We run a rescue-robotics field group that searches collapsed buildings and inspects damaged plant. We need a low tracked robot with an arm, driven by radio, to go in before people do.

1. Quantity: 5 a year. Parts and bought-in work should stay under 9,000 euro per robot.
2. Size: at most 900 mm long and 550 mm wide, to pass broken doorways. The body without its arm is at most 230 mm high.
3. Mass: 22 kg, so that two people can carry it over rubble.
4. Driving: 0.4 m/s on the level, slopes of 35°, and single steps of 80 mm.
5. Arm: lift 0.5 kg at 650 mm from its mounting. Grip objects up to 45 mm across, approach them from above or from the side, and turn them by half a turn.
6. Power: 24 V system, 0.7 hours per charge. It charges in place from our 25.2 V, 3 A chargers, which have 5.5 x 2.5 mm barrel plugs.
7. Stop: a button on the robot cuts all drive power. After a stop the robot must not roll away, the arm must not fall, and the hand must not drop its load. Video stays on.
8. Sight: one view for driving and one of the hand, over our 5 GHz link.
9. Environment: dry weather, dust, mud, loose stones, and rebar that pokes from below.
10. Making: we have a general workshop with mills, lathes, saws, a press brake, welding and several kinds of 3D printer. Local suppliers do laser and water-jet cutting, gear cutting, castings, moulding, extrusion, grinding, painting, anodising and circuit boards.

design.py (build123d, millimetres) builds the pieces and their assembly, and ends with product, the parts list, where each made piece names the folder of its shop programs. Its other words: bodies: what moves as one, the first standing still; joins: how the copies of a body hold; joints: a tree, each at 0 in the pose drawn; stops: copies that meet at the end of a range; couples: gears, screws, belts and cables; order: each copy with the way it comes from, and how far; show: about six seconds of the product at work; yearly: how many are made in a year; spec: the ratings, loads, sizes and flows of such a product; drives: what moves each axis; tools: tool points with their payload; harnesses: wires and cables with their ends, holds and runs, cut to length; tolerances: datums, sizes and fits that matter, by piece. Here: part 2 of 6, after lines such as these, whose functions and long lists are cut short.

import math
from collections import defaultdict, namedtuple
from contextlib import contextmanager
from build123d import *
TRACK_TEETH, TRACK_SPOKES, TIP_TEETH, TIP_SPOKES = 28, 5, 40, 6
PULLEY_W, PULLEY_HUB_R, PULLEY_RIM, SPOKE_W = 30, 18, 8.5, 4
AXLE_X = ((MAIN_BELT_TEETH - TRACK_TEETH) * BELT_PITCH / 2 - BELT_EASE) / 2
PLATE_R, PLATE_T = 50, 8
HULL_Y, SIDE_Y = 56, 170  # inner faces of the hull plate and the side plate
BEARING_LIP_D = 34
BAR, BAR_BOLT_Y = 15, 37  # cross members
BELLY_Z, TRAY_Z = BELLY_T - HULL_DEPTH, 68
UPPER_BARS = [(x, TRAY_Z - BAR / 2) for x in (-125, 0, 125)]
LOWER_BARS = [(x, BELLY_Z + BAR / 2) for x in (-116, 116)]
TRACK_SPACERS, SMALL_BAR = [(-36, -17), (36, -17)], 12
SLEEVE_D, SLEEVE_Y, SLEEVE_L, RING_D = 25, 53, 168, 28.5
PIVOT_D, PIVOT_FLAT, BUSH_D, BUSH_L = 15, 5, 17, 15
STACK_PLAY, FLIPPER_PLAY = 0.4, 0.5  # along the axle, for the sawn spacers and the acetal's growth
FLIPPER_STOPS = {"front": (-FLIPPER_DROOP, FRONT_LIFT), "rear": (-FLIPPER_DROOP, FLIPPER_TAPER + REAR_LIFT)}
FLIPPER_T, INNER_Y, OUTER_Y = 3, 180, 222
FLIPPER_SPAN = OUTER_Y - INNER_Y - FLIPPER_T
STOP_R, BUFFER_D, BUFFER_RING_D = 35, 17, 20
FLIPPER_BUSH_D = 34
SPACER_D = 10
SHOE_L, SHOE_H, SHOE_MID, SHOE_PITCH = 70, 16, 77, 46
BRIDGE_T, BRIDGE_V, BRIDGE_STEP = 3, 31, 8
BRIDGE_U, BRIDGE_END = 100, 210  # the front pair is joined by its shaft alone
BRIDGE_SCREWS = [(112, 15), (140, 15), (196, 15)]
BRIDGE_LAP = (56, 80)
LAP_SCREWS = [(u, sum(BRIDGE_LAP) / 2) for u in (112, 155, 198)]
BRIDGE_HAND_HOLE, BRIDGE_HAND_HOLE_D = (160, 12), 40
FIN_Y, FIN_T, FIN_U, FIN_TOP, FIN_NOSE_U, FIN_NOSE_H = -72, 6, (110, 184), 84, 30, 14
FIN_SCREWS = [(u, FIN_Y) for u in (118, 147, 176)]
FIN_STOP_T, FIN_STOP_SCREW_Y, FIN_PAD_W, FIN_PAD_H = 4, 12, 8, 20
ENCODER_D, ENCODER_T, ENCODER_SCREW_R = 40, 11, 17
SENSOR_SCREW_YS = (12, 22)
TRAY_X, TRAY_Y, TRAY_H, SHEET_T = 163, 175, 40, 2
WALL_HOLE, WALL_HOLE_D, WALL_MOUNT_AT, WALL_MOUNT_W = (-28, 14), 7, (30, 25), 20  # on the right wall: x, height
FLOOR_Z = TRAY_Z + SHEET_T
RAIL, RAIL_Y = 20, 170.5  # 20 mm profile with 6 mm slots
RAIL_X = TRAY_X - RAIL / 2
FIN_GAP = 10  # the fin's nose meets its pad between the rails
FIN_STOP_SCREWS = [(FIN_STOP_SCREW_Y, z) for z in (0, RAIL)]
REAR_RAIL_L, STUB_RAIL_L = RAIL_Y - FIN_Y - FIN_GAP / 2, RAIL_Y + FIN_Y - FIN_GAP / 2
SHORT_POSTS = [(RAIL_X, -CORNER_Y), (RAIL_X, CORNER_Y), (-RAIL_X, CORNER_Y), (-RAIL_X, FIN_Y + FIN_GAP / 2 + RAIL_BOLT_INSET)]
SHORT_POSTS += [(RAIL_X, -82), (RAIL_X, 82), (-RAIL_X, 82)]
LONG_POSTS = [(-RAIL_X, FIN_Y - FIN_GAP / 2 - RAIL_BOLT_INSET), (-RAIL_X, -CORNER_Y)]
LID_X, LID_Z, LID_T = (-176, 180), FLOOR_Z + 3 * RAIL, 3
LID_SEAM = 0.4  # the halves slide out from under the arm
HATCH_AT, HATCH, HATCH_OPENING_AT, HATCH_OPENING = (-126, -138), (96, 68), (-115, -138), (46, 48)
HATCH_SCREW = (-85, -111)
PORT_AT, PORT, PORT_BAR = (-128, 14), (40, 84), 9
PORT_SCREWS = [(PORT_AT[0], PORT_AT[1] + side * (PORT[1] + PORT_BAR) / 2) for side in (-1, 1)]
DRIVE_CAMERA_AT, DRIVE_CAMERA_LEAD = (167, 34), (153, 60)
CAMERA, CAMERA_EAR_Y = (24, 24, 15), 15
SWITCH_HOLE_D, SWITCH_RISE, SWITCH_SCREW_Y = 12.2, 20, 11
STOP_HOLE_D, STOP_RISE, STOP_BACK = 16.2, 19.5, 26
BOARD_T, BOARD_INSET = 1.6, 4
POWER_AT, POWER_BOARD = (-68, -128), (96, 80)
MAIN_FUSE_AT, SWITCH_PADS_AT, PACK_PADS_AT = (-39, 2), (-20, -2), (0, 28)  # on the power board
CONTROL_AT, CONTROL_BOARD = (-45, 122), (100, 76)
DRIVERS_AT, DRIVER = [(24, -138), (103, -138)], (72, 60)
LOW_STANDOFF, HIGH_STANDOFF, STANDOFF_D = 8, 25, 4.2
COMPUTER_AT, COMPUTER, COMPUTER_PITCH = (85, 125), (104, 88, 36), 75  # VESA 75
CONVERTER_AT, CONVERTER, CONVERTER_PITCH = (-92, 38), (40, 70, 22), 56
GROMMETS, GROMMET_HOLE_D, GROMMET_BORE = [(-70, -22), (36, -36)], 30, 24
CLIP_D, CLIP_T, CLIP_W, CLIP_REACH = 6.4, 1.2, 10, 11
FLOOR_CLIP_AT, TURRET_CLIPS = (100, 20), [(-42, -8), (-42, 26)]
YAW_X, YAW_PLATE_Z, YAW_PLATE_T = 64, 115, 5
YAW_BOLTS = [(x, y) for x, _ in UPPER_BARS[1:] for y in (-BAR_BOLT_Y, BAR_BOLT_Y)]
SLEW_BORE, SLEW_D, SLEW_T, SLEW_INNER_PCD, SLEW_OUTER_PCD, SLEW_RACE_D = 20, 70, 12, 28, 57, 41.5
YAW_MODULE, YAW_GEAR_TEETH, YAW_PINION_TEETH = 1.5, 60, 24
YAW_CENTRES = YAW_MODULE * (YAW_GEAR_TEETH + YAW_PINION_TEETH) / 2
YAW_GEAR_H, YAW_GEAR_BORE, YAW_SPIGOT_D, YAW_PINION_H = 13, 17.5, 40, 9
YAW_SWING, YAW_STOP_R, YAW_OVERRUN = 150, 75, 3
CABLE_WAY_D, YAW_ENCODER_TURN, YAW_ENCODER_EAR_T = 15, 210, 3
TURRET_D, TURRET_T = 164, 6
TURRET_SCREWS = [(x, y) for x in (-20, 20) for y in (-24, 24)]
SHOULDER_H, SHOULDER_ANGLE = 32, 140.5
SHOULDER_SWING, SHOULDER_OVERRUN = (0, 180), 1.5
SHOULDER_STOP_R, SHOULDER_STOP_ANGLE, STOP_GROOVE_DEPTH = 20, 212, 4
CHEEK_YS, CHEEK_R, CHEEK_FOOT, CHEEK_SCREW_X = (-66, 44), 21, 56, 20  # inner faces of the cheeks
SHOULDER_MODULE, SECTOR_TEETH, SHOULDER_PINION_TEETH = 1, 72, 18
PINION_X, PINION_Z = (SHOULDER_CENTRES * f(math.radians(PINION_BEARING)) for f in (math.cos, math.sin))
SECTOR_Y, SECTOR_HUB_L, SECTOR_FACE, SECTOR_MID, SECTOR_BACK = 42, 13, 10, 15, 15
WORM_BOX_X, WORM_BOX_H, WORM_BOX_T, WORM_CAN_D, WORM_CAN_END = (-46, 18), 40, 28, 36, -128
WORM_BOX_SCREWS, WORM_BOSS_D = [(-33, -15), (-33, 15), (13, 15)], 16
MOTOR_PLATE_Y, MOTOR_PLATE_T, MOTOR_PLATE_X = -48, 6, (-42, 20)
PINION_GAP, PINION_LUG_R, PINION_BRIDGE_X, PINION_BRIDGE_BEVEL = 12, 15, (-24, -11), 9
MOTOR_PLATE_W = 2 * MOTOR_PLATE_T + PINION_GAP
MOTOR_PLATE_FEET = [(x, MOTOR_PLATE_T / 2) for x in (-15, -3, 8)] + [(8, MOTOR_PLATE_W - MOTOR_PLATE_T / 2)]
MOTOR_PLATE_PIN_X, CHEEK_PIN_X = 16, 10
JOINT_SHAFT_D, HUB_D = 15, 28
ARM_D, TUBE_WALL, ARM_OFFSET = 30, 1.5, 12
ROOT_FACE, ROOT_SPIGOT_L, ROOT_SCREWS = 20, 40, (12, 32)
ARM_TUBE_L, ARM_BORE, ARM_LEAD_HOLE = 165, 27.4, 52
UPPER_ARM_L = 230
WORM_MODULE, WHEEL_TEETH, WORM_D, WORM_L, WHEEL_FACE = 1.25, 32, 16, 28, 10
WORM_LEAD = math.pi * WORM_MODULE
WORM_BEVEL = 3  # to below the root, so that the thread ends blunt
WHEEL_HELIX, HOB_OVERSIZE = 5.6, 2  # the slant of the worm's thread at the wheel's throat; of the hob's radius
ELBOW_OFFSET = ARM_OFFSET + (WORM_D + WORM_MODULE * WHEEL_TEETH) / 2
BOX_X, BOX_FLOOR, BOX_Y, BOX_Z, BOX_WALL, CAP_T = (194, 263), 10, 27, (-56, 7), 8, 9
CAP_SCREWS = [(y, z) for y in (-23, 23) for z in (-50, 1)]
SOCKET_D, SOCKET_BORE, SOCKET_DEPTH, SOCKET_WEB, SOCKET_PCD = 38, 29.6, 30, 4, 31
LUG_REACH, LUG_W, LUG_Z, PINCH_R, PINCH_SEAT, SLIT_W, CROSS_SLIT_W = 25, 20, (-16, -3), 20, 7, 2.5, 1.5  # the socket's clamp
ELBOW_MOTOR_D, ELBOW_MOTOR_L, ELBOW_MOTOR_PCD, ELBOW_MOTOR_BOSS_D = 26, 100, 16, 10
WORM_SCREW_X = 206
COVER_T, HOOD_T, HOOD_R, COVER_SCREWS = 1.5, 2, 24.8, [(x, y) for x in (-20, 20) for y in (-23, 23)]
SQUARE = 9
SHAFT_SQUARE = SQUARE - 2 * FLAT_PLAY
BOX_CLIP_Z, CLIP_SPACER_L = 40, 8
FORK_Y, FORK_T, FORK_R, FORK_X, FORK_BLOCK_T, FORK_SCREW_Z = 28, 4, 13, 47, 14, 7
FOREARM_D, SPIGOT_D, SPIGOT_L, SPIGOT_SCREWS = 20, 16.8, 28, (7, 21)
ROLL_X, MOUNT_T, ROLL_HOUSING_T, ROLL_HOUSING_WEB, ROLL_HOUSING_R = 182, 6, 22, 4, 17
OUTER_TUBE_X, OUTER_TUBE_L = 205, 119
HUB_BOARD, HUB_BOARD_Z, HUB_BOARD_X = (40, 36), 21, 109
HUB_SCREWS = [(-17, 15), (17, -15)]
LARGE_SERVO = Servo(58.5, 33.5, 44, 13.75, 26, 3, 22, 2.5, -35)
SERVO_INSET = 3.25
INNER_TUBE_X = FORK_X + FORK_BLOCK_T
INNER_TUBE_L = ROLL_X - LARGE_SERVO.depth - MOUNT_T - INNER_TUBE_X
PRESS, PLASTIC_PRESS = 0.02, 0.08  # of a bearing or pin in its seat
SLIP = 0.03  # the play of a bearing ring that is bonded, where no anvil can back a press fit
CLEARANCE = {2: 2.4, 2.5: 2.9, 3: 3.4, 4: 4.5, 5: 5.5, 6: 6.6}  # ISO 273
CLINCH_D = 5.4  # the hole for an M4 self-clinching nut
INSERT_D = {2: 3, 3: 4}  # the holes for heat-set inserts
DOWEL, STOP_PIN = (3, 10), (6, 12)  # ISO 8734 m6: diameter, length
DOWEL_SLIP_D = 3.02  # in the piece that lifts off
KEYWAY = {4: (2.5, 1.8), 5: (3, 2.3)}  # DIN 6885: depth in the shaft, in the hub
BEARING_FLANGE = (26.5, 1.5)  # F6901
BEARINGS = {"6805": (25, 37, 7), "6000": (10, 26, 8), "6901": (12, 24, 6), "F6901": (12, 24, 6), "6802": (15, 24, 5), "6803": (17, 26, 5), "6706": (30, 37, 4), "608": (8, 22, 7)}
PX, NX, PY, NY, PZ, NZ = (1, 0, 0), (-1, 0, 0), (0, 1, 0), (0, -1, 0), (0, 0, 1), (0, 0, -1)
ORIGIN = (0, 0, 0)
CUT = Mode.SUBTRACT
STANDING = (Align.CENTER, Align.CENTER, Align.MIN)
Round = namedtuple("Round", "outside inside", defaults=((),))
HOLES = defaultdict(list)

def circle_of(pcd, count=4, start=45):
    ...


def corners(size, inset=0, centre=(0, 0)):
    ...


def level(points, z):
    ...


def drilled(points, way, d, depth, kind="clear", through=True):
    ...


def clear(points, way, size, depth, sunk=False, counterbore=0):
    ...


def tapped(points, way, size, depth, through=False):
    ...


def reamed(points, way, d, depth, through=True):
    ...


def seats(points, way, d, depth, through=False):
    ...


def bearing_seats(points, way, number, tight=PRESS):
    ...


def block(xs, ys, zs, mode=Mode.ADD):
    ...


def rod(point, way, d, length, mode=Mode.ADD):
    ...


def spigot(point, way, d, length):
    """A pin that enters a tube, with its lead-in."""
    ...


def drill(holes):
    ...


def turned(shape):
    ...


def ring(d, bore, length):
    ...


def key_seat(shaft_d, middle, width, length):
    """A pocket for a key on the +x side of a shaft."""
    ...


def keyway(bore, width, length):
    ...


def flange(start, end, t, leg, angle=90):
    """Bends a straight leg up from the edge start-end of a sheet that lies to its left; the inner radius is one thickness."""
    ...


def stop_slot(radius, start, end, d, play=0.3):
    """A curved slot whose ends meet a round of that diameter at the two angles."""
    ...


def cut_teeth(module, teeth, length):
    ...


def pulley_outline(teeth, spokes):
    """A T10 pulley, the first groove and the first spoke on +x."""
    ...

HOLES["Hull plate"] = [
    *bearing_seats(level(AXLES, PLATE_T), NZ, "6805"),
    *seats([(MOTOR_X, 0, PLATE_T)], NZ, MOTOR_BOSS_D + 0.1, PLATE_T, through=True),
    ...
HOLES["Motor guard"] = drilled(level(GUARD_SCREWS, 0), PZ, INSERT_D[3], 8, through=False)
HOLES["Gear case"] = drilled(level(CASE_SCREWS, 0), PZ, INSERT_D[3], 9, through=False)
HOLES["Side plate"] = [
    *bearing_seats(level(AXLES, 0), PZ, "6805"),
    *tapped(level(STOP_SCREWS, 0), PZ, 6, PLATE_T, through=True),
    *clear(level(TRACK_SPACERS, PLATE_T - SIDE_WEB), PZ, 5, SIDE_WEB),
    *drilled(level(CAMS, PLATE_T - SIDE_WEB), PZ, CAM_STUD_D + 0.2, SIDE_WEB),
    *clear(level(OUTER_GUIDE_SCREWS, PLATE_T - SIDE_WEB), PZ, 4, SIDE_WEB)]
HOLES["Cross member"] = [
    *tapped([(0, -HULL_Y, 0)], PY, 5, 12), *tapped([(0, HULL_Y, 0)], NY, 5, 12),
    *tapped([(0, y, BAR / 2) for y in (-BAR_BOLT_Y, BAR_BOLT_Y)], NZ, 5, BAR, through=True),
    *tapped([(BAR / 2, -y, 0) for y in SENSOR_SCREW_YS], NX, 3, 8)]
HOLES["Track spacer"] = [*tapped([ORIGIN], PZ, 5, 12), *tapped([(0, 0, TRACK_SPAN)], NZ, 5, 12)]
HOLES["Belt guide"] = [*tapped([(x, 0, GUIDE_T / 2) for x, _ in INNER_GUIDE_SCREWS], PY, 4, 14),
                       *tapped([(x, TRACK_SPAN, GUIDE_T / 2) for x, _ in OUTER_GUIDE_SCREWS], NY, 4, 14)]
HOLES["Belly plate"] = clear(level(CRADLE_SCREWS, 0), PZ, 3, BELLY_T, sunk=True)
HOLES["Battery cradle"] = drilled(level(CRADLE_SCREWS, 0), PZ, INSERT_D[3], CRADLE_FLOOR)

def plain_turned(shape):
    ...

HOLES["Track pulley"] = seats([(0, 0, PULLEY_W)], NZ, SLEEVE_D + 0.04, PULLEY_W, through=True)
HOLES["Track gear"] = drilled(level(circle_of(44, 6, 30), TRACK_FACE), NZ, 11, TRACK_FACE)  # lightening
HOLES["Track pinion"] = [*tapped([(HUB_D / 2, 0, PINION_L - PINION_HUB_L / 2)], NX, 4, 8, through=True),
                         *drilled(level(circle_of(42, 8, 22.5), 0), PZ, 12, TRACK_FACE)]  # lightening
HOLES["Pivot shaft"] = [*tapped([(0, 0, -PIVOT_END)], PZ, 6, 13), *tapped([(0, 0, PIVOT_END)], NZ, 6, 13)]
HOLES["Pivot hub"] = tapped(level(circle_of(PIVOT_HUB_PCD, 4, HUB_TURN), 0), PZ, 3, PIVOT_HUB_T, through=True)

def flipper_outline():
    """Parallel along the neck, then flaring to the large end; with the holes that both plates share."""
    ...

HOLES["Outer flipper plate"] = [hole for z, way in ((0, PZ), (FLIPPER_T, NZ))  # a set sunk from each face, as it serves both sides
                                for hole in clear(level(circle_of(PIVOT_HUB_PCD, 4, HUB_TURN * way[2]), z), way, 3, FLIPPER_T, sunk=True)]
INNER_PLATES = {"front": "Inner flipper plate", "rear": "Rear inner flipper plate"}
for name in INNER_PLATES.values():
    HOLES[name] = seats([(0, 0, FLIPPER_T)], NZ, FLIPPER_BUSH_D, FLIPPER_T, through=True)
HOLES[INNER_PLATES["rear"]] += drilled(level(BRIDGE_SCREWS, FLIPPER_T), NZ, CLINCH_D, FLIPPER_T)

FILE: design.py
def inner_plate(end):
    down, up = FLIPPER_STOPS[end]
    with BuildPart() as plate:
        extrude(flipper_outline(), amount=FLIPPER_T, dir=PZ)
        extrude(stop_slot(STOP_R, 180 - up, 180 - down, BUFFER_RING_D), amount=FLIPPER_T, dir=PZ, mode=CUT)
        drill(HOLES[INNER_PLATES[end]])
    return plate.part


def make_inner_flipper_plate():
    return inner_plate("front")


def make_rear_inner_flipper_plate():
    return inner_plate("rear")


BUSH_FLANGE_T = INNER_Y - SIDE_Y - PLATE_T - FLIPPER_PLAY
FLIPPER_BUSH = Round([(FLIPPER_BUSH_D + 8, -BUSH_FLANGE_T, 0), (FLIPPER_BUSH_D + 0.1, 0, 5)], [(RING_D + 0.3, -BUSH_FLANGE_T, 5)])


def make_flipper_bush():
    return plain_turned(FLIPPER_BUSH)


HOLES["Flipper spacer"] = [*tapped([ORIGIN], PZ, 4, 10), *tapped([(0, 0, FLIPPER_SPAN)], NZ, 4, 10)]


def make_flipper_spacer():
    with BuildPart() as spacer:
        rod(ORIGIN, PZ, SPACER_D, FLIPPER_SPAN)
        drill(HOLES["Flipper spacer"])
    return spacer.part


SHOE_W = FLIPPER_SPAN - 0.2
HOLES["Guide shoe"] = drilled([(k * SHOE_PITCH / 6, 0, SHOE_W) for k in (-3, -1, 1, 3)], NZ, SPACER_D + 0.2, SHOE_W)  # the inner two lighten it


def make_guide_shoe():
    with BuildPart() as shoe:
        with BuildSketch():
            RectangleRounded(SHOE_L, SHOE_H, 6)
        extrude(amount=SHOE_W)
        drill(HOLES["Guide shoe"])
    return shoe.part


HOLES["Tip pulley"] = [*bearing_seats([(0, 0, PULLEY_W)], NZ, "6000", PLASTIC_PRESS), *bearing_seats([ORIGIN], PZ, "6000", PLASTIC_PRESS)]


def make_tip_pulley():
    with BuildPart() as pulley:
        extrude(pulley_outline(TIP_TEETH, TIP_SPOKES), amount=PULLEY_W)
        rod(ORIGIN, PZ, 22, PULLEY_W, CUT)
        drill(HOLES["Tip pulley"])
    return pulley.part


COLLAR_L = (FLIPPER_SPAN - PULLEY_W) / 2
TIP_SHOULDER = COLLAR_L + BEARINGS["6000"][2]
TIP_AXLE = Round([(10, 0, TIP_SHOULDER), (14, TIP_SHOULDER, FLIPPER_SPAN - TIP_SHOULDER), (10, FLIPPER_SPAN - TIP_SHOULDER, FLIPPER_SPAN)])
AXLE_COLLAR = ring(14, 10.1, COLLAR_L)
HOLES["Tip axle"] = [*tapped([ORIGIN], PZ, 5, 10), *tapped([(0, 0, FLIPPER_SPAN)], NZ, 5, 10)]


def make_tip_axle():
    with BuildPart() as axle:
        turned(TIP_AXLE)
        drill(HOLES["Tip axle"])
    return axle.part


def make_axle_collar():
    return plain_turned(AXLE_COLLAR)


BRIDGE_EDGE = INNER_Y - 2 * BRIDGE_T  # where a bridge's end begins to bend


def bridge_end(side, top_v):
    """The leg by which a bridge is screwed to an inner flipper plate. Bridges are drawn face down."""
    near, far = (BRIDGE_U, side * BRIDGE_EDGE), (BRIDGE_END, side * BRIDGE_EDGE)
    flange(*((far, near) if side > 0 else (near, far)), BRIDGE_T, top_v - 8 - 2 * BRIDGE_T)
    drill(clear([(u, side * INNER_Y, top_v - v) for u, v in BRIDGE_SCREWS], (0, -side, 0), 4, BRIDGE_T))


def make_lower_rear_bridge():
    with BuildPart() as bridge:
        block((BRIDGE_U, BRIDGE_END), (-BRIDGE_EDGE, BRIDGE_LAP[1]), (0, BRIDGE_T))
        bridge_end(-1, BRIDGE_V)
        rod((*BRIDGE_HAND_HOLE, 0), PZ, BRIDGE_HAND_HOLE_D, BRIDGE_T, CUT)
        drill(clear(level(LAP_SCREWS, 0), PZ, 4, BRIDGE_T) + clear(level(FIN_SCREWS, 0), PZ, 3, BRIDGE_T))
    return bridge.part


def make_upper_rear_bridge():
    with BuildPart() as bridge:
        block((BRIDGE_U, BRIDGE_END), (BRIDGE_LAP[0], BRIDGE_EDGE), (0, BRIDGE_T))
        bridge_end(1, BRIDGE_V + BRIDGE_STEP)
        drill(clear(level(LAP_SCREWS, 0), PZ, 4, BRIDGE_T))
    return bridge.part


HOLES["Fin"] = tapped([(u, BRIDGE_V, FIN_T / 2) for u, _ in FIN_SCREWS], PY, 3, 7)


def make_fin():
    foot, (near, far), chin = BRIDGE_V, FIN_U, FIN_TOP - FIN_NOSE_H
    with BuildPart() as fin:
        with BuildSketch() as outline:
            Polygon((near, foot), (far, foot), (far, FIN_TOP), (FIN_NOSE_U, FIN_TOP), (FIN_NOSE_U, chin), (near, chin), align=None)
            fillet(outline.vertices().filter_by(lambda corner: corner.Y > foot), 2)
        extrude(amount=FIN_T)
        drill(HOLES["Fin"])
    return fin.part


def make_fin_stop():  # shuts the gap between the rails from inside
    with BuildPart() as plate:
        with BuildSketch():
            with Locations((-FIN_GAP / 2 - 10, 0.5 - RAIL / 2)):
                RectangleRounded(FIN_GAP / 2 + FIN_STOP_SCREW_Y + 20, 2 * RAIL - 1, 2, align=Align.MIN)
            with Locations(*FIN_STOP_SCREWS):
                Circle(CLEARANCE[4] / 2, mode=CUT)
        extrude(amount=FIN_STOP_T)
    return plate.part


def make_fin_pad():  # its face lies as the fin's nose does on the stop; drawn about the rear pivot, x rearward
    with BuildPart() as pad:
        with BuildSketch():
            with Locations((RAIL_X - RAIL / 2 - AXLE_X, FLOOR_Z + 2)):
                Rectangle(RAIL, FIN_PAD_H, align=Align.MIN)
            with Locations(Rot(0, 0, FLIPPER_STOPS["rear"][1]) * Pos(FIN_NOSE_U, 0)):
                Rectangle(FIN_TOP, 2 * FIN_TOP, align=Align.MIN, mode=CUT)
        extrude(amount=FIN_PAD_W)
    return pad.part


SENSOR_FACE = LOWER_BARS[1][0] + BAR / 2 - AXLE_X  # the cross member's face, from the pivot
SENSOR_SCREWS = [(SENSOR_FACE + SHEET_T, LOWER_BARS[1][1], y) for y in SENSOR_SCREW_YS]
ENCODER_SCREWS = [(-ENCODER_SCREW_R, 0), (ENCODER_SCREW_R, 0)]


def make_sensor_bracket():
    edge, low, high = SENSOR_FACE + 2 * SHEET_T, BELLY_Z + 1, BELLY_Z + BAR - 1
    with BuildPart() as bracket:
        block((edge, 14), (low, -low), (0, SHEET_T))
        block((edge, edge + SHEET_T), (high, -low), (0, SHEET_T), CUT)  # relief beside the bend
        fillet(bracket.edges().filter_by(Axis.Z).group_by(Axis.X)[-1], 6)
        flange((edge, high), (edge, low), SHEET_T, 24)
        rod(ORIGIN, PZ, PIVOT_D + 2, SHEET_T, CUT)
        drill(clear([(y, x, 0) for x, y in ENCODER_SCREWS], PZ, 3, SHEET_T) + clear(SENSOR_SCREWS, NX, 3, SHEET_T))
    return bracket.part


# ---------------------------------------------------------------- tray
TRAY_BOLTS = [(x, y) for x, _ in UPPER_BARS for y in (-BAR_BOLT_Y, BAR_BOLT_Y)]
BOARD_POSTS = corners(POWER_BOARD, BOARD_INSET, POWER_AT) + corners(CONTROL_BOARD, BOARD_INSET, CONTROL_AT)
DRIVER_POSTS = [post for centre in DRIVERS_AT for post in corners(DRIVER, BOARD_INSET, centre)]
COMPUTER_SCREWS = corners((COMPUTER_PITCH, COMPUTER_PITCH), 0, COMPUTER_AT)
CONVERTER_SCREWS = [(CONVERTER_AT[0], CONVERTER_AT[1] + side * CONVERTER_PITCH / 2) for side in (-1, 1)]
FLOOR_CLIP_SCREW = (FLOOR_CLIP_AT[0] + CLIP_REACH, FLOOR_CLIP_AT[1])
HOLES["Tray pan"] = [*drilled(level(BOARD_POSTS + DRIVER_POSTS, 0), PZ, STANDOFF_D, SHEET_T),
                     *drilled([(*FLOOR_CLIP_SCREW, 0)], PZ, CLINCH_D, SHEET_T)]


def make_tray_pan():
    edge = TRAY_Y - 2 * SHEET_T
    with BuildPart() as pan:
        with BuildSketch():
            Rectangle(2 * TRAY_X, 2 * edge)
            with Locations(*GROMMETS):
                Circle(GROMMET_HOLE_D / 2, mode=CUT)
            with Locations(*TRAY_BOLTS):
                Circle(CLEARANCE[5] / 2, mode=CUT)
            with Locations(*SHORT_POSTS, *LONG_POSTS, *COMPUTER_SCREWS, *CONVERTER_SCREWS):
                Circle(CLEARANCE[4] / 2, mode=CUT)
        extrude(amount=SHEET_T)
        for side in (-1, 1):
            flange((side * TRAY_X, side * edge), (-side * TRAY_X, side * edge), SHEET_T, TRAY_H - 2 * SHEET_T)
        rod((WALL_HOLE[0], -TRAY_Y, WALL_HOLE[1]), PY, WALL_HOLE_D, SHEET_T, CUT)
        drill(HOLES["Tray pan"])
    return pan.part


RAIL_SLOT = [(3.1, 0), (3.1, 1.8), (5.5, 1.8), (5.5, 3.5), (3, 6)]  # half a slot: across, depth
RAIL_CORE_D = 4.2
RAILS = {"Front rail": (2, 2 * RAIL_Y, (RAIL_X, RAIL_Y)), "Rear rail": (2, REAR_RAIL_L, (-RAIL_X, RAIL_Y)),
         "Stub rail": (1, STUB_RAIL_L, (-RAIL_X, FIN_Y - FIN_GAP / 2))}  # tiers, length, left end
for name, (tiers, length, (rail_x, left_y)) in RAILS.items():
    HOLES[name] = clear([(0, 0, left_y - y) for x, y in SHORT_POSTS + LONG_POSTS if x == rail_x and 0 < left_y - y < length], PY, 4, tiers * RAIL)


def slotted_rail(name):
    tiers, length, _ = RAILS[name]
    middles = [(k + 0.5) * RAIL for k in range(tiers)]
    mouths = [Location((0, 0), 0), Location((0, tiers * RAIL), 180), *[Location((side * RAIL / 2, y), side * 90) for y in middles for side in (-1, 1)]]
    with BuildPart() as rail:
        with BuildSketch():
            RectangleRounded(RAIL, tiers * RAIL, 1, align=(Align.CENTER, Align.MIN))
            with Locations(*mouths):
                Polygon(*RAIL_SLOT, *[(-x, y) for x, y in reversed(RAIL_SLOT)], align=None, mode=CUT)
            with Locations(*[(0, y) for y in middles]):
                Circle(RAIL_CORE_D / 2, mode=CUT)
            if tiers > 1:
                with Locations((0, RAIL)):
                    Polygon((8, 0), (2.5, 5.5), (-2.5, 5.5), (-8, 0), (-2.5, -5.5), (2.5, -5.5), align=None, mode=CUT)
        extrude(amount=length)
        drill(HOLES[name])
    return rail.part


def make_front_rail():
    return slotted_rail("Front rail")


def make_rear_rail():
    return slotted_rail("Rear rail")


def make_stub_rail():
    return slotted_rail("Stub rail")


DRIVE_CAMERA_SCREWS = [(DRIVE_CAMERA_AT[0], DRIVE_CAMERA_AT[1] + y) for y in (-CAMERA_EAR_Y, CAMERA_EAR_Y)]
PILOT_D = 1.7  # for 2.2 mm thread-forming screws
LID_HALVES = {"Right lid": -1, "Left lid": 1}  # the side of y
LID_INSERTS = {3: [HATCH_SCREW, *PORT_SCREWS], 2: DRIVE_CAMERA_SCREWS}
LID_HOLES = [*clear(level(SHORT_POSTS + LONG_POSTS, LID_T), NZ, 4, LID_T), *drilled([(*DRIVE_CAMERA_LEAD, LID_T)], NZ, 15, LID_T),
             *[hole for size, points in LID_INSERTS.items() for hole in drilled(level(points, LID_T), NZ, INSERT_D[size], LID_T)]]
for name, side in LID_HALVES.items():
    HOLES[name] = [hole for hole in LID_HOLES if side * hole.at[1] > 0]


def lid_half(name):
    with BuildPart() as lid:
        with BuildSketch():
            with Locations((sum(LID_X) / 2, 0)):
                RectangleRounded(LID_X[1] - LID_X[0], 2 * TRAY_Y, 4)
            with Locations((YAW_X, 0)):
                Circle(TURRET_D / 2 + 2, mode=CUT)
            with Locations(HATCH_OPENING_AT):
                RectangleRounded(*HATCH_OPENING, 5, mode=CUT)
            with Locations(PORT_AT):
                RectangleRounded(*PORT, 5, mode=CUT)
            with Locations((0, LID_HALVES[name] * (TRAY_Y + LID_SEAM) / 2)):
                Rectangle(3 * TRAY_X, TRAY_Y, mode=Mode.INTERSECT)
        extrude(amount=LID_T)
        drill(HOLES[name])
    return lid.part


def make_right_lid():
    return lid_half("Right lid")


def make_left_lid():
    return lid_half("Left lid")


def make_fuse_hatch():
    with BuildPart() as hatch:
        with BuildSketch():
            RectangleRounded(*HATCH, 3)
            for (x, y), size in ((HATCH_SCREW, 3), (LONG_POSTS[1], 4)):
                with Locations((x - HATCH_AT[0], y - HATCH_AT[1])):
                    Circle(CLEARANCE[size] / 2, mode=CUT)
        extrude(amount=SHEET_T)
    return hatch.part


def make_port_frame():
    with BuildPart() as frame:
        with BuildSketch():
            RectangleRounded(PORT[0] + 2 * PORT_BAR, PORT[1] + 2 * PORT_BAR, 3)
            RectangleRounded(*PORT, 5, mode=CUT)
            with GridLocations(0, PORT[1] + PORT_BAR, 1, 2):
                Circle(CLEARANCE[3] / 2, mode=CUT)
        extrude(amount=SHEET_T)
    return frame.part


def panel_plate(rise, hole_d, top):
    """Screwed to a rail's slot, which lies on the x axis."""
    with BuildPart() as plate:
        with BuildSketch():
            with Locations((0, top)):
                RectangleRounded(2 * SWITCH_SCREW_Y + 14, top + 7, 2, align=(Align.CENTER, Align.MAX))
            with Locations((0, rise)):
                Circle(hole_d / 2, mode=CUT)
            with GridLocations(2 * SWITCH_SCREW_Y, 0, 2, 1):
                Circle(CLEARANCE[4] / 2, mode=CUT)
        extrude(amount=SHEET_T)
    return plate.part


def make_switch_plate():
    return panel_plate(SWITCH_RISE, SWITCH_HOLE_D, SWITCH_RISE + 9)


def make_stop_button_plate():
    return panel_plate(STOP_RISE, STOP_HOLE_D, STOP_RISE + STOP_HOLE_D / 2 + SHEET_T)


def bare_board(size, holes, d):
    with BuildPart() as board:
        with BuildSketch():
            Rectangle(*size)
            with Locations(*holes):
                Circle(d / 2, mode=CUT)
        extrude(amount=BOARD_T)
    return board.part


def make_power_board():
    with BuildPart() as board:
        add(bare_board(POWER_BOARD, corners(POWER_BOARD, BOARD_INSET), 3.2))
        rod((*MAIN_FUSE_AT, 0), PZ, 2.4, BOARD_T, CUT)  # the fuse holder's peg
        with Locations(Pos(*SWITCH_PADS_AT), Pos(*PACK_PADS_AT) * Rot(0, 0, 90)):  # 6 mm2 leads are soldered in
            with GridLocations(14, 0, 2, 1):
                rod(ORIGIN, PZ, 4.4, BOARD_T, CUT)
    return board.part


def make_control_board():
    return bare_board(CONTROL_BOARD, corners(CONTROL_BOARD, BOARD_INSET), 3.2)


def make_junction_board():
    return bare_board(HUB_BOARD, HUB_SCREWS, 2.2)


# ---------------------------------------------------------------- yaw and shoulder
def case_screws(servo):
    return corners((servo.length, servo.width), SERVO_INSET, (servo.nose - servo.length / 2, 0))


def horn_screws(servo):
    return circle_of(servo.horn_pcd)


END_SCREWS = corners((16, 32))  # in the large servo's far end
YAW_SERVO_SCREWS = [(x - YAW_CENTRES, y) for x, y in case_screws(LARGE_SERVO)[:2]]
SERVO_BLOCK_X, SERVO_BLOCK_L = LARGE_SERVO.nose - LARGE_SERVO.length - YAW_CENTRES - SMALL_BAR / 2, 38
SERVO_BLOCK_SCREWS = [(SERVO_BLOCK_X, side * (SERVO_BLOCK_L / 2 - 5)) for side in (-1, 1)]
SERVO_END_SCREWS = [(-SMALL_BAR / 2, y, (SMALL_BAR - LARGE_SERVO.depth) / 2 + z) for y, z in END_SCREWS if z > 0]
YAW_STOP_ANGLE = YAW_SWING + YAW_OVERRUN + 2 * math.degrees(math.asin(STOP_PIN[0] / 2 / YAW_STOP_R))
YAW_STOPS = [polar(YAW_STOP_R, side * YAW_STOP_ANGLE) for side in (-1, 1)]
HOLES["Yaw plate"] = [*bearing_seats([(-YAW_CENTRES, 0, YAW_PLATE_T)], NZ, "6706"),
                      *tapped(level(circle_of(SLEW_OUTER_PCD, 6, 30), 0), PZ, 3, YAW_PLATE_T, through=True),
                      *clear([(x - YAW_X, y, YAW_PLATE_T) for x, y in YAW_BOLTS], NZ, 5, YAW_PLATE_T, sunk=True),
                      *clear(level(YAW_SERVO_SCREWS, 0), PZ, 2.5, YAW_PLATE_T), *clear(level(SERVO_BLOCK_SCREWS, 0), PZ, 4, YAW_PLATE_T),
                      *reamed(level(YAW_STOPS, 0), PZ, STOP_PIN[0] - PRESS, YAW_PLATE_T)]


def make_yaw_plate():
    half = [(70, 46), (-76, 46), (SERVO_BLOCK_X - 7, SERVO_BLOCK_L / 2 + 1)]
    with BuildPart() as plate:
        with BuildSketch() as outline:
            Polygon(*half, *[(x, -y) for x, y in reversed(half)], align=None)
            fillet(outline.vertices(), 6)
            Circle(23.5, mode=CUT)  # clears the slewing ring's inner ring
            with Locations((-YAW_CENTRES, 0)):
                Circle(BEARING_LIP_D / 2 + 0.5, mode=CUT)
            with Locations((50, 0)):
                RectangleRounded(22, 46, 8, mode=CUT)  # lightening
        extrude(amount=YAW_PLATE_T)
        drill(HOLES["Yaw plate"])
    return plate.part


HOLES["Servo block"] = [*tapped([(0, y, SMALL_BAR / 2) for _, y in SERVO_BLOCK_SCREWS], NZ, 4, SMALL_BAR, through=True), *clear(SERVO_END_SCREWS, PX, 2.5, SMALL_BAR)]


def make_servo_block():  # holds the yaw servo by its far end
    with BuildPart() as bar:
        Box(SMALL_BAR, SERVO_BLOCK_L, SMALL_BAR)
        drill(HOLES["Servo block"])
    return bar.part


YAW_GEAR_TOP = YAW_GEAR_H + 3
YAW_GEAR = Round([(SLEW_BORE - 0.04, -2, 0), (35, 0, 7), (YAW_MODULE * (YAW_GEAR_TEETH + 2), 7, YAW_GEAR_H), (YAW_SPIGOT_D - 0.1, YAW_GEAR_H, YAW_GEAR_TOP)],
                 [(YAW_GEAR_BORE, -2, YAW_GEAR_TOP)])
HOLES["Yaw gear"] = [*clear(level(circle_of(SLEW_INNER_PCD, 6, 0), YAW_GEAR_TOP), NZ, 3, YAW_GEAR_TOP, counterbore=3.5),
                     *tapped(level(TURRET_SCREWS, YAW_GEAR_H), NZ, 4, 6, through=True)]


def make_yaw_gear():
    with BuildPart() as gear:
        turned(YAW_GEAR)
        cut_teeth(YAW_MODULE, YAW_GEAR_TEETH, YAW_GEAR_TOP + 1)
        drill(HOLES["Yaw gear"])
    return gear.part


CABLE_TUBE_FOOT = -SLEW_T - ENCODER_T - 1
CABLE_TUBE = Round([(SLEW_BORE + 0.09, CABLE_TUBE_FOOT, -2), (YAW_GEAR_BORE - 0.1, -2, YAW_GEAR_TOP - 0.2)], [(CABLE_WAY_D, CABLE_TUBE_FOOT, YAW_GEAR_TOP - 0.2)])


def make_cable_tube():  # turns with the turret: lines the cables' way through bearing and gear, and carries the yaw encoder's hub
    return plain_turned(CABLE_TUBE)


YAW_SKIRT_L, YAW_PINION_SHOULDER = 2.5, YAW_PLATE_T - LARGE_SERVO.horn_h  # its skirt reaches down round the horn and runs in a bearing
YAW_PINION = Round([(BEARINGS["6706"][0], -YAW_SKIRT_L, YAW_PINION_SHOULDER), (31.8, YAW_PINION_SHOULDER, 4), (YAW_MODULE * (YAW_PINION_TEETH + 2), 4, YAW_PINION_H)],
                   [(LARGE_SERVO.horn_d + 0.1, -YAW_SKIRT_L, 0), (12, 0, YAW_PINION_H)])
HOLES["Yaw pinion"] = clear(level(horn_screws(LARGE_SERVO), YAW_PINION_H), NZ, 2.5, YAW_PINION_H, counterbore=3.5)


def make_yaw_pinion():
    with BuildPart() as pinion:
        turned(YAW_PINION)
        cut_teeth(YAW_MODULE, YAW_PINION_TEETH, YAW_PINION_H + 1)
        drill(HOLES["Yaw pinion"])
    return pinion.part

CHEEK_SCREWS = [(x, y + math.copysign(PLATE_T / 2, y)) for x in (-CHEEK_SCREW_X, CHEEK_SCREW_X) for y in CHEEK_YS]
MOTOR_PLATE_SCREWS = [(PINION_X + x, MOTOR_PLATE_Y - z) for x, z in MOTOR_PLATE_FEET]
TURRET_DOWELS = [(math.copysign(CHEEK_PIN_X, x), y) for x, y in CHEEK_SCREWS] + [(PINION_X + MOTOR_PLATE_PIN_X, MOTOR_PLATE_Y - MOTOR_PLATE_T / 2)]
TURRET_CLIP_SCREWS = [(x, y + CLIP_REACH) for x, y in TURRET_CLIPS]
LINER_D, LINER_FLANGE_T = 36, 1.5
HOLES["Turret plate"] = [*seats([ORIGIN], PZ, YAW_SPIGOT_D, YAW_GEAR_TOP - YAW_GEAR_H + LINER_FLANGE_T + 0.1),
                         *clear(level(TURRET_SCREWS, TURRET_T), NZ, 4, TURRET_T, sunk=True),
                         *clear(level(CHEEK_SCREWS, 0), PZ, 4, TURRET_T, sunk=True),
                         *clear(level(MOTOR_PLATE_SCREWS, 0), PZ, 3, TURRET_T, sunk=True),
                         *reamed(level(TURRET_DOWELS, 0), PZ, DOWEL[0] - PRESS, TURRET_T), *reamed([(YAW_STOP_R, 0, 0)], PZ, STOP_PIN[0] - PRESS, TURRET_T),
                         *tapped(level(TURRET_CLIP_SCREWS, TURRET_T), NZ, 4, TURRET_T, through=True)]


def make_turret_plate():
    with BuildPart() as plate:
        with BuildSketch():
            Circle(TURRET_D / 2)
            Circle(LINER_D / 2, mode=CUT)
            with Locations((0, -SECTOR_Y - SECTOR_HUB_L - SECTOR_FACE / 2)):  # the sector gear dips in
                RectangleRounded(46, SECTOR_FACE + 2, 2, mode=CUT)
        extrude(amount=TURRET_T)
        drill(HOLES["Turret plate"])
    return plate.part


TURRET_LINER_T = YAW_GEAR_H + TURRET_T - YAW_GEAR_TOP
TURRET_LINER = Round([(YAW_SPIGOT_D - 0.1, 0, LINER_FLANGE_T), (LINER_D - 0.6, LINER_FLANGE_T, TURRET_LINER_T)], [(CABLE_WAY_D + 1.5, 0, TURRET_LINER_T)])


def make_turret_liner():  # shut in between gear and plate; keeps the arm's cables off their edges
    return plain_turned(TURRET_LINER)


SHOULDER_STOP = (*polar(SHOULDER_STOP_R, 180 - SHOULDER_STOP_ANGLE), 0)  # the pin stands in the right cheek
HOLES["Shoulder cheek"] = [*bearing_seats([(0, 0, PLATE_T)], NZ, "6901"),
                           *clear(level(ENCODER_SCREWS, PLATE_T), NZ, 3, PLATE_T),
                           *reamed([SHOULDER_STOP], PZ, STOP_PIN[0] - PRESS, PLATE_T),
                           *reamed([(x, -SHOULDER_H, PLATE_T / 2) for x in (-CHEEK_PIN_X, CHEEK_PIN_X)], PY, DOWEL_SLIP_D, DOWEL[1] / 2 + 1, through=False),
                           *tapped([(x, -SHOULDER_H, PLATE_T / 2) for x in (-CHEEK_SCREW_X, CHEEK_SCREW_X)], PY, 4, 11)]


def make_shoulder_cheek():
    foot = Vector(CHEEK_FOOT / 2, -SHOULDER_H)
    touch = polar(CHEEK_R, math.degrees(math.atan2(foot.Y, foot.X) + math.acos(CHEEK_R / foot.length)))
    with BuildPart() as cheek:
        with BuildSketch():
            with BuildLine():
                Polyline((-touch[0], touch[1]), (-foot.X, foot.Y), foot, touch)
                ThreePointArc(touch, (0, CHEEK_R), (-touch[0], touch[1]))
            make_face()
            Circle(8.5, mode=CUT)
        extrude(amount=PLATE_T)
        drill(HOLES["Shoulder cheek"])
    return cheek.part


MOTOR_PLATE_FOOT = -SHOULDER_H - PINION_Z
HOLES["Motor plate"] = [*bearing_seats([(0, 0, MOTOR_PLATE_W)], NZ, "6802"),
                        *seats([(0, 0, MOTOR_PLATE_T)], NZ, WORM_BOSS_D + 0.02, MOTOR_PLATE_T, through=True),  # centres the gearbox by its boss
                        *clear(level(WORM_BOX_SCREWS, MOTOR_PLATE_T), NZ, 4, MOTOR_PLATE_T, sunk=True),
                        *reamed([(MOTOR_PLATE_PIN_X, MOTOR_PLATE_FOOT, MOTOR_PLATE_T / 2)], PY, DOWEL_SLIP_D, DOWEL[1] / 2 + 1, through=False),
                        *tapped([(x, MOTOR_PLATE_FOOT, z) for x, z in MOTOR_PLATE_FEET], PY, 3, 7)]


def make_motor_plate():  # a fork: the gearbox on one side of the pinion, and a bearing in line with it on the other
    with BuildPart() as plate:
        block(MOTOR_PLATE_X, (MOTOR_PLATE_FOOT, WORM_BOX_H / 2 + 1), (0, MOTOR_PLATE_T))
        fillet(plate.edges().filter_by(Axis.Z).group_by(Axis.Y)[-1], 6)
        with BuildSketch(Plane.XY.offset(MOTOR_PLATE_T)) as lug:
            with Locations((PINION_BRIDGE_X[0], MOTOR_PLATE_FOOT)):
                Rectangle(PINION_LUG_R - PINION_BRIDGE_X[0], PINION_LUG_R - MOTOR_PLATE_FOOT, align=Align.MIN)
            fillet(lug.vertices().group_by(Axis.Y)[-1], PINION_LUG_R)
        extrude(amount=PINION_GAP + MOTOR_PLATE_T)
        with BuildSketch(Plane.XZ):  # a bevel, which swings past the drive camera
            with Locations((PINION_BRIDGE_X[0], MOTOR_PLATE_W)):
                RegularPolygon(PINION_BRIDGE_BEVEL, 4)
        extrude(amount=WORM_BOX_H, both=True, mode=CUT)
        block((PINION_BRIDGE_X[1], MOTOR_PLATE_X[1]), (MOTOR_PLATE_FOOT, WORM_BOX_H), (MOTOR_PLATE_T, MOTOR_PLATE_T + PINION_GAP), CUT)
        rod((0, 0, MOTOR_PLATE_W), NZ, SHOULDER_MODULE * (SHOULDER_PINION_TEETH + 2) + 1.5, MOTOR_PLATE_T, CUT)  # the pinion passes
        drill(HOLES["Motor plate"])
    return plate.part


JOURNAL_D, _, JOURNAL_L = BEARINGS["6901"]
SECTOR_L = SECTOR_HUB_L + SECTOR_FACE
SHOULDER_SHAFT = Round([(JOURNAL_D, -CHEEK_YS[1] - JOURNAL_L, -CHEEK_YS[1]), (JOINT_SHAFT_D - 0.02, -CHEEK_YS[1], ARM_D / 2), (19, ARM_D / 2, SECTOR_Y),
                        (JOINT_SHAFT_D - 0.02, SECTOR_Y, -CHEEK_YS[0]), (JOURNAL_D, -CHEEK_YS[0], JOURNAL_L - CHEEK_YS[0])])
SHOULDER_KEYS = [(0, 25), (SECTOR_Y + SECTOR_L / 2, 20)]


def make_shoulder_shaft():
    with BuildPart() as shaft:
        turned(SHOULDER_SHAFT)
        for middle, length in SHOULDER_KEYS:
            key_seat(JOINT_SHAFT_D, middle, 5, length)
    return shaft.part


SHOULDER_STOPS = (SHOULDER_SWING[0] - SHOULDER_OVERRUN, SHOULDER_SWING[1] + SHOULDER_OVERRUN)
SECTOR_GEAR = Round([(HUB_D, 0, SECTOR_HUB_L), (SHOULDER_MODULE * (SECTOR_TEETH + 2), SECTOR_HUB_L, SECTOR_L)], [(JOINT_SHAFT_D, 0, SECTOR_L)])
HOLES["Sector gear"] = tapped([(HUB_D / 2, 0, SECTOR_HUB_L / 2)], NX, 4, 6, through=True)


def make_sector_gear():
    with BuildPart() as gear:
        turned(SECTOR_GEAR)
        cut_teeth(SHOULDER_MODULE, SECTOR_TEETH, SECTOR_L + 1)
        split(bisect_by=Plane((*polar(-SECTOR_BACK, SECTOR_MID), 0), z_dir=(*polar(1, SECTOR_MID), 0)))
        keyway(JOINT_SHAFT_D, 5, SECTOR_L)
        groove = stop_slot(SHOULDER_STOP_R, *[SHOULDER_STOP_ANGLE - 90 - angle for angle in reversed(SHOULDER_STOPS)], STOP_PIN[0])
        extrude(Pos(0, 0, SECTOR_L) * groove, amount=STOP_GROOVE_DEPTH, dir=NZ, mode=CUT)  # its ends meet the pin in the cheek
        drill(HOLES["Sector gear"])
    return gear.part


SHOULDER_PINION_L, D_BORE, D_BORE_FLAT = PINION_GAP + MOTOR_PLATE_T - 0.5, 10, 4
SHOULDER_PINION = Round([(SHOULDER_MODULE * (SHOULDER_PINION_TEETH + 2), 0, SECTOR_FACE + 1), (BEARINGS["6802"][0] + 0.01, SECTOR_FACE + 1, SHOULDER_PINION_L)],
                        [(2 * D_BORE_FLAT, 0, SHOULDER_PINION_L)])


def make_shoulder_pinion():
    with BuildPart() as pinion:
        turned(SHOULDER_PINION)
        cut_teeth(SHOULDER_MODULE, SHOULDER_PINION_TEETH, SHOULDER_PINION_L + 1)
        with BuildSketch():  # the flat carries the torque
            Circle(D_BORE / 2)
            split(bisect_by=Plane.YZ.offset(D_BORE_FLAT), keep=Keep.BOTTOM)
        extrude(amount=SHOULDER_PINION_L, mode=CUT)
    return pinion.part


HOLES["Arm root"] = [*seats([(0, ARM_D / 2, 0)], NY, JOINT_SHAFT_D, ARM_D, through=True),
                     *drilled([(ROOT_FACE + ROOT_SPIGOT_L, 0, -ARM_OFFSET)], NX, 15, ROOT_SPIGOT_L - 4, through=False),
                     *tapped([(ROOT_FACE + x, 0, -ARM_OFFSET - ARM_BORE / 2) for x in ROOT_SCREWS], PZ, 4, 7, through=True),
                     *tapped([(0, 0, ARM_D / 2)], NZ, 4, 7, through=True)]


def make_arm_root():
    r = ARM_D / 2
    with BuildPart() as root:
        with BuildSketch(Plane.XZ):
            with BuildLine():
                CenterArc(ORIGIN, r, 50, 190)
                Polyline(polar(r, 240), (ROOT_FACE - 4, -ARM_OFFSET - r), (ROOT_FACE, -ARM_OFFSET - r), (ROOT_FACE, r - ARM_OFFSET), polar(r, 50))
            make_face()
        extrude(amount=r, both=True)
        spigot((ROOT_FACE, 0, -ARM_OFFSET), PX, ARM_BORE - 0.1, ROOT_SPIGOT_L)
        drill(HOLES["Arm root"])
        block((-2.5, 2.5), (-r, r), (0, JOINT_SHAFT_D / 2 + KEYWAY[5][1]), CUT)  # keyway
    return root.part


SOCKET_TURN, CLOCKING_TURN = 90, 135  # the clamp's lug lies on the left; the tip of one screw clocks the tube until the clamp is shut
SOCKET_SCREW_BACK = 8  # from the tube's end


def radial(radius, angle, z):
    """A point on a cylinder, and the way from there to its axis."""
    return [(*polar(radius, angle), z)], (*polar(-1, angle), 0)


def spigot_holes(radius, zs):
    return [(radius, 0, z) for z in zs], NX


ARM_SEAT_Z = ARM_TUBE_L - SOCKET_DEPTH - 1
ARM_TUBE = Round([(ARM_D, 0, ARM_SEAT_Z), (SOCKET_BORE - 0.04, ARM_SEAT_Z, ARM_TUBE_L)],
                 [(ARM_BORE, 0, ROOT_SPIGOT_L + 1), (ARM_D - 2 * TUBE_WALL, ROOT_SPIGOT_L + 1, ARM_TUBE_L)])
HOLES["Upper arm tube"] = [*clear(*spigot_holes(ARM_D / 2, ROOT_SCREWS), 4, 3),
                           *drilled(*radial(ARM_D / 2, 180, ARM_LEAD_HOLE), 13, 4),  # for the elbow motor's leads
                           *drilled(*radial(ARM_D / 2, SOCKET_TURN + CLOCKING_TURN, ARM_TUBE_L - SOCKET_SCREW_BACK), 3.1, 2)]
for name, length in (("Inner forearm tube", INNER_TUBE_L), ("Outer forearm tube", OUTER_TUBE_L)):
    HOLES[name] = clear(*spigot_holes(FOREARM_D / 2, [*SPIGOT_SCREWS, *[length - z for z in SPIGOT_SCREWS]]), 4, 3)


def forearm_tube(name, length):
    with BuildPart() as tube:
        with BuildSketch():
            Circle(FOREARM_D / 2)
            Circle(FOREARM_D / 2 - TUBE_WALL, mode=CUT)
        extrude(amount=length)
        drill(HOLES[name])
    return tube.part


def make_upper_arm_tube():
    with BuildPart() as tube:
        turned(ARM_TUBE)
        drill(HOLES["Upper arm tube"])
    return tube.part


def make_inner_forearm_tube():
    return forearm_tube("Inner forearm tube", INNER_TUBE_L)


def make_outer_forearm_tube():
    return forearm_tube("Outer forearm tube", OUTER_TUBE_L)


# ---------------------------------------------------------------- elbow
ARM_TUBE_END = ROOT_FACE + ARM_TUBE_L
SOCKET_TOP = BOX_X[0] - ARM_TUBE_END
SOCKET_SPIGOT_L, PINCH_Z = 2, sum(LUG_Z) / 2
MOTOR_SOCKET = Round([(SOCKET_D, -SOCKET_DEPTH, SOCKET_TOP), (BEARINGS["6901"][1] - 0.04, SOCKET_TOP, SOCKET_TOP + SOCKET_SPIGOT_L)],
                     [(SOCKET_BORE, -SOCKET_DEPTH, 0), (ELBOW_MOTOR_BOSS_D + 0.1, 0, SOCKET_WEB), (21, SOCKET_WEB, SOCKET_TOP + SOCKET_SPIGOT_L)])
HOLES["Motor socket"] = [*clear(level(circle_of(ELBOW_MOTOR_PCD, 4, 0), SOCKET_WEB), NZ, 2.5, SOCKET_WEB),
                         *tapped(level(circle_of(SOCKET_PCD), SOCKET_TOP), NZ, 3, 6),
                         *tapped(*radial(SOCKET_D / 2, CLOCKING_TURN, -SOCKET_SCREW_BACK), 3, 4.5, through=True),
                         *clear([(PINCH_R, LUG_W / 2 + 1, PINCH_Z)], NY, 4, LUG_W / 2, counterbore=LUG_W / 2 + 1 - PINCH_SEAT),
                         *tapped([(PINCH_R, -LUG_W / 2, PINCH_Z)], PY, 4, (LUG_W - SLIT_W) / 2, through=True)]


def make_motor_socket():  # a slit clamp on the upper arm tube
    with BuildPart() as socket:
        turned(MOTOR_SOCKET)
        with BuildSketch(Plane.XY.offset(LUG_Z[0])) as lug:
            Circle(SOCKET_D / 2)
            Rectangle(LUG_REACH, LUG_W, align=(Align.MIN, Align.CENTER))
            fillet(lug.vertices().group_by(Axis.X)[-2], 3.2)
            Circle(SOCKET_BORE / 2, mode=CUT)
        extrude(amount=LUG_Z[1] - LUG_Z[0])
        block((0, LUG_REACH), (-SLIT_W / 2, SLIT_W / 2), (-SOCKET_DEPTH, LUG_Z[1]), CUT)
        block((0, LUG_REACH), (-SOCKET_D, SOCKET_D), (LUG_Z[1], LUG_Z[1] + CROSS_SLIT_W), CUT)  # frees the jaws from the web
        drill(HOLES["Motor socket"])
    return socket.part


BOX_BACK, BOX_END = (x - UPPER_ARM_L for x in BOX_X)  # the box is drawn about the elbow axis
BOX_LOW, BOX_HIGH = (z + ELBOW_OFFSET for z in BOX_Z)
WORM_Z = ELBOW_OFFSET - ARM_OFFSET
BOX_SOCKET_SCREWS = [(BOX_BACK + BOX_FLOOR, y, WORM_Z + z) for y, z in circle_of(SOCKET_PCD)]
HOLES["Elbow box"] = [*seats([(0, BEARING_FLANGE[1] - BOX_Y, 0)], PY, BEARINGS["F6901"][1] - PRESS / 2, 2 * (BOX_Y - BEARING_FLANGE[1]), through=True),  # both walls in line
                      *seats([(BOX_BACK, 0, WORM_Z)], PX, BEARINGS["6901"][1], JOURNAL_L + SOCKET_SPIGOT_L),
                      *clear([(BOX_BACK, y, z) for _, y, z in BOX_SOCKET_SCREWS], PX, 3, BOX_FLOOR),
                      *clear([(x, BOX_Y, z) for x, z in ENCODER_SCREWS], NY, 3, BOX_WALL, sunk=True),
                      *tapped([(CLIP_REACH, -BOX_Y, BOX_CLIP_Z)], PY, 4, BOX_WALL, through=True),
                      *tapped(level(COVER_SCREWS, BOX_LOW), PZ, 3, 7), *tapped(level(COVER_SCREWS, BOX_HIGH), NZ, 3, 7),
                      *tapped([(BOX_END, y, z + ELBOW_OFFSET) for y, z in CAP_SCREWS], NX, 3, 9)]


def make_elbow_box():
    with BuildPart() as box:
        with BuildSketch(Plane.XY.offset(BOX_LOW)):
            with Locations(((BOX_BACK + BOX_END) / 2, 0)):
                Rectangle(BOX_END - BOX_BACK, 2 * BOX_Y)
            with Locations((BOX_END, 0)):
                RectangleRounded(2 * (BOX_END - BOX_BACK - BOX_FLOOR), 2 * (BOX_Y - BOX_WALL), 5.2, mode=CUT)
        extrude(amount=BOX_HIGH - BOX_LOW)
        for side in (-1, 1):
            rod((0, side * BOX_Y, 0), (0, -side, 0), BEARING_FLANGE[0] + 0.5, BEARING_FLANGE[1], CUT)
        rod((BOX_BACK, 0, WORM_Z), PX, 20, BOX_FLOOR, CUT)
        drill(HOLES["Elbow box"])
    return box.part


def make_elbow_cover():  # shuts the box on the worm's side
    with BuildPart() as cover:
        block((BOX_BACK, BOX_END), (-BOX_Y, BOX_Y), (0, COVER_T))
        with BuildSketch():  # for the encoder's cable
            with Locations((0, BOX_Y)):
                SlotOverall(2 * BOX_WALL + 13, 5, rotation=90)
        extrude(amount=COVER_T, mode=CUT)
        drill(clear(level(COVER_SCREWS, 0), PZ, 3, COVER_T))
    return cover.part


def make_elbow_hood():  # shuts the box over the wheel and the encoder; drawn upside down
    half = BOX_Y - BOX_WALL + 0.3
    with BuildPart() as hood:
        block((BOX_BACK, BOX_END), (-BOX_Y, BOX_Y), (0, HOOD_T))
        rod((0, -half - HOOD_T, BOX_LOW), PY, 2 * HOOD_R, 2 * (half + HOOD_T))
        rod((0, -half, BOX_LOW), PY, 2 * (HOOD_R - HOOD_T), 2 * half, CUT)
        split(bisect_by=Plane.XY)
        drill(clear(level(COVER_SCREWS, 0), PZ, 3, HOOD_T))
    return hood.part


CAP_HOLES = [(-z - ARM_OFFSET, y) for y, z in CAP_SCREWS]
HOLES["Elbow cap"] = [*bearing_seats([ORIGIN], PZ, "608", -SLIP),  # slides over the standing ring, and takes the worm's thrust on its floor
                      *clear(level(CAP_HOLES, CAP_T), NZ, 3, CAP_T, sunk=True)]


def make_elbow_cap():
    with BuildPart() as cap:
        block([-z - ARM_OFFSET for z in BOX_Z], (-BOX_Y, BOX_Y), (0, CAP_T))
        fillet(cap.edges().filter_by(Axis.Z), 1)
        rod(ORIGIN, PZ, 14, CAP_T, CUT)
        drill(HOLES["Elbow cap"])
    return cap.part


WORM_SHOULDER = BOX_BACK + SOCKET_SPIGOT_L + JOURNAL_L
WORM_NECK_D, WORM_BORE_L, WORM_END = 11.5, 18, BOX_END + BEARINGS["608"][2]
WORM = Round([(JOURNAL_D, BOX_BACK, WORM_SHOULDER), (15, WORM_SHOULDER, -WORM_L / 2 - 6), (WORM_NECK_D, -WORM_L / 2 - 6, -WORM_L / 2),
              (WORM_D + 2 * WORM_MODULE, -WORM_L / 2, WORM_L / 2), (WORM_NECK_D, WORM_L / 2, BOX_END), (BEARINGS["608"][0], BOX_END, WORM_END)],
             [(6, BOX_BACK, BOX_BACK + WORM_BORE_L), (0, BOX_BACK + WORM_BORE_L, WORM_END)])
WORM_ROOT_R = WORM_D / 2 - 1.25 * WORM_MODULE
HOLES["Worm"] = tapped([(7.5, 0, WORM_SCREW_X - UPPER_ARM_L)], NX, 4, 5.5, through=True)


def worm_gap(radius):
    """The width of the worm's groove at that radius."""
    return WORM_LEAD / 2 + 0.1 + 2 * (radius - WORM_D / 2) * math.tan(math.radians(20))


def make_worm():  # right-handed, one start
    beyond = WORM_D / 2 + WORM_MODULE + 0.3
    section = Face(Wire.make_polygon([(r, 0, side * worm_gap(r) / 2) for r, side in ((WORM_ROOT_R, -1), (beyond, -1), (beyond, 1), (WORM_ROOT_R, 1))]))
    one_turn = sweep(section, Helix(WORM_LEAD, WORM_LEAD, WORM_D / 2), is_frenet=True)
    turns = math.ceil(WORM_L / 2 / WORM_LEAD)
    with BuildPart() as worm:
        turned(WORM)
        chamfer(worm.edges().filter_by(GeomType.CIRCLE).group_by(SortBy.RADIUS)[-1], WORM_BEVEL)
        for k in range(-turns, turns):
            add(Pos(0, 0, k * WORM_LEAD) * one_turn, mode=CUT, clean=False)
        drill(HOLES["Worm"])
    return worm.part


WHEEL_HUB_L = 12
HOLES["Worm wheel"] = tapped([(HUB_D / 2, 0, WHEEL_HUB_L / 2)], NX, 4, 6, through=True)


def make_worm_wheel():  # throated: its teeth wrap the worm and touch it along lines
    length, middle = WHEEL_HUB_L + WHEEL_FACE, WHEEL_HUB_L + WHEEL_FACE / 2
    pitch_r, throat_r = WORM_MODULE * WHEEL_TEETH / 2, WORM_D / 2 - WORM_MODULE
    half_gaps = [(pitch_r + rise * WORM_MODULE, half * WORM_MODULE) for rise, half in ((-1.25, 0.5), (0, 0.87), (1.2, 1.57))]  # radius, half the width
    with BuildSketch(Plane.XY.offset(middle)) as section:
        with BuildLine():
            for side in (-1, 1):
                ThreePointArc(*[(r, side * half) for r, half in half_gaps])
            for r, half in half_gaps[::2]:
                Line((r, -half), (r, half))
        make_face()
    worm_axis = Axis((WORM_Z + HOB_OVERSIZE, 0, middle), PY)
    gap = revolve(section.sketch.rotate(worm_axis, -60), worm_axis, 120).rotate(Axis((0, 0, middle), PX), -WHEEL_HELIX)
    with BuildPart() as wheel:
        turned(Round([(HUB_D, 0, WHEEL_HUB_L), (WORM_MODULE * (WHEEL_TEETH + 3), WHEEL_HUB_L, length)], [(JOINT_SHAFT_D, 0, length)]))
        with Locations((0, 0, middle)):
            Torus(WORM_Z, throat_r, mode=CUT)
        with PolarLocations(0, WHEEL_TEETH, 180 / WHEEL_TEETH):
            add(gap, mode=CUT)
        keyway(JOINT_SHAFT_D, 5, length)
        drill(HOLES["Worm wheel"])
    return wheel.part


ELBOW_SHAFT_END, ELBOW_SHOULDER = FORK_Y + FORK_T - 0.2, BOX_Y - JOURNAL_L
ELBOW_SHAFT = Round([(JOURNAL_D, -ELBOW_SHAFT_END, -ELBOW_SHOULDER), (JOINT_SHAFT_D - 0.02, -ELBOW_SHOULDER, ELBOW_SHOULDER), (JOURNAL_D, ELBOW_SHOULDER, ELBOW_SHAFT_END)])
ELBOW_KEYS = [(-WHEEL_HUB_L / 2, 20)]
HOLES["Elbow shaft"] = [*tapped([(0, 0, -ELBOW_SHAFT_END)], PZ, 5, 10), *tapped([(0, 0, ELBOW_SHAFT_END)], NZ, 5, 10)]


def make_elbow_shaft():
    with BuildPart() as shaft:
        turned(ELBOW_SHAFT)
        with BuildSketch(Plane.XY.offset(FORK_Y), Plane.XY.offset(-FORK_Y - FORK_T)):  # squares for the fork
            Circle(JOURNAL_D)
            Rectangle(SHAFT_SQUARE, SHAFT_SQUARE, mode=CUT)
        extrude(amount=FORK_T, mode=CUT)
        key_seat(JOINT_SHAFT_D, ELBOW_KEYS[0][0], 5, ELBOW_KEYS[0][1])
        drill(HOLES["Elbow shaft"])
    return shaft.part


FORK_SCREWS = [(FORK_X + FORK_BLOCK_T / 2, z) for z in (-FORK_SCREW_Z, FORK_SCREW_Z)]


def make_fork_cheek():
    with BuildPart() as cheek:
        with BuildSketch() as outline:
            Circle(FORK_R)
            Rectangle(INNER_TUBE_X, 2 * FORK_R, align=(Align.MIN, Align.CENTER))
            fillet(outline.vertices().group_by(Axis.X)[-1], 1)
            Rectangle(SQUARE, SQUARE, mode=CUT)
            with Locations(*FORK_SCREWS):
                Circle(CLEARANCE[4] / 2, mode=CUT)
        extrude(amount=FORK_T)
    return cheek.part


HOLES["Fork block"] = [*[hole for side in (-1, 1) for hole in tapped([(x, side * FORK_Y, FORK_BLOCK_T / 2) for _, x in FORK_SCREWS], (0, -side, 0), 4, 10)],
                       *tapped(*spigot_holes(SPIGOT_D / 2, [FORK_BLOCK_T + z for z in SPIGOT_SCREWS]), 4, 10)]


def make_fork_block():
    with BuildPart() as fork:
        Box(2 * FORK_R, 2 * FORK_Y, FORK_BLOCK_T, align=STANDING)
        spigot((0, 0, FORK_BLOCK_T), PZ, SPIGOT_D, SPIGOT_L)
        drill(HOLES["Fork block"])
    return fork.part


# ---------------------------------------------------------------- forearm roll, wrist and gripper
ROLL_SCREWS = [(-x, y) for x, y in case_screws(LARGE_SERVO)]  # the roll servo's case points to the left
ROLL_TOP = LARGE_SERVO.length - LARGE_SERVO.nose
HOLES["Roll mount"] = clear(level(ROLL_SCREWS, 0), PZ, 2.5, MOUNT_T) + tapped([(0, -SPIGOT_D / 2, MOUNT_T + z) for z in SPIGOT_SCREWS], PY, 4, 10)
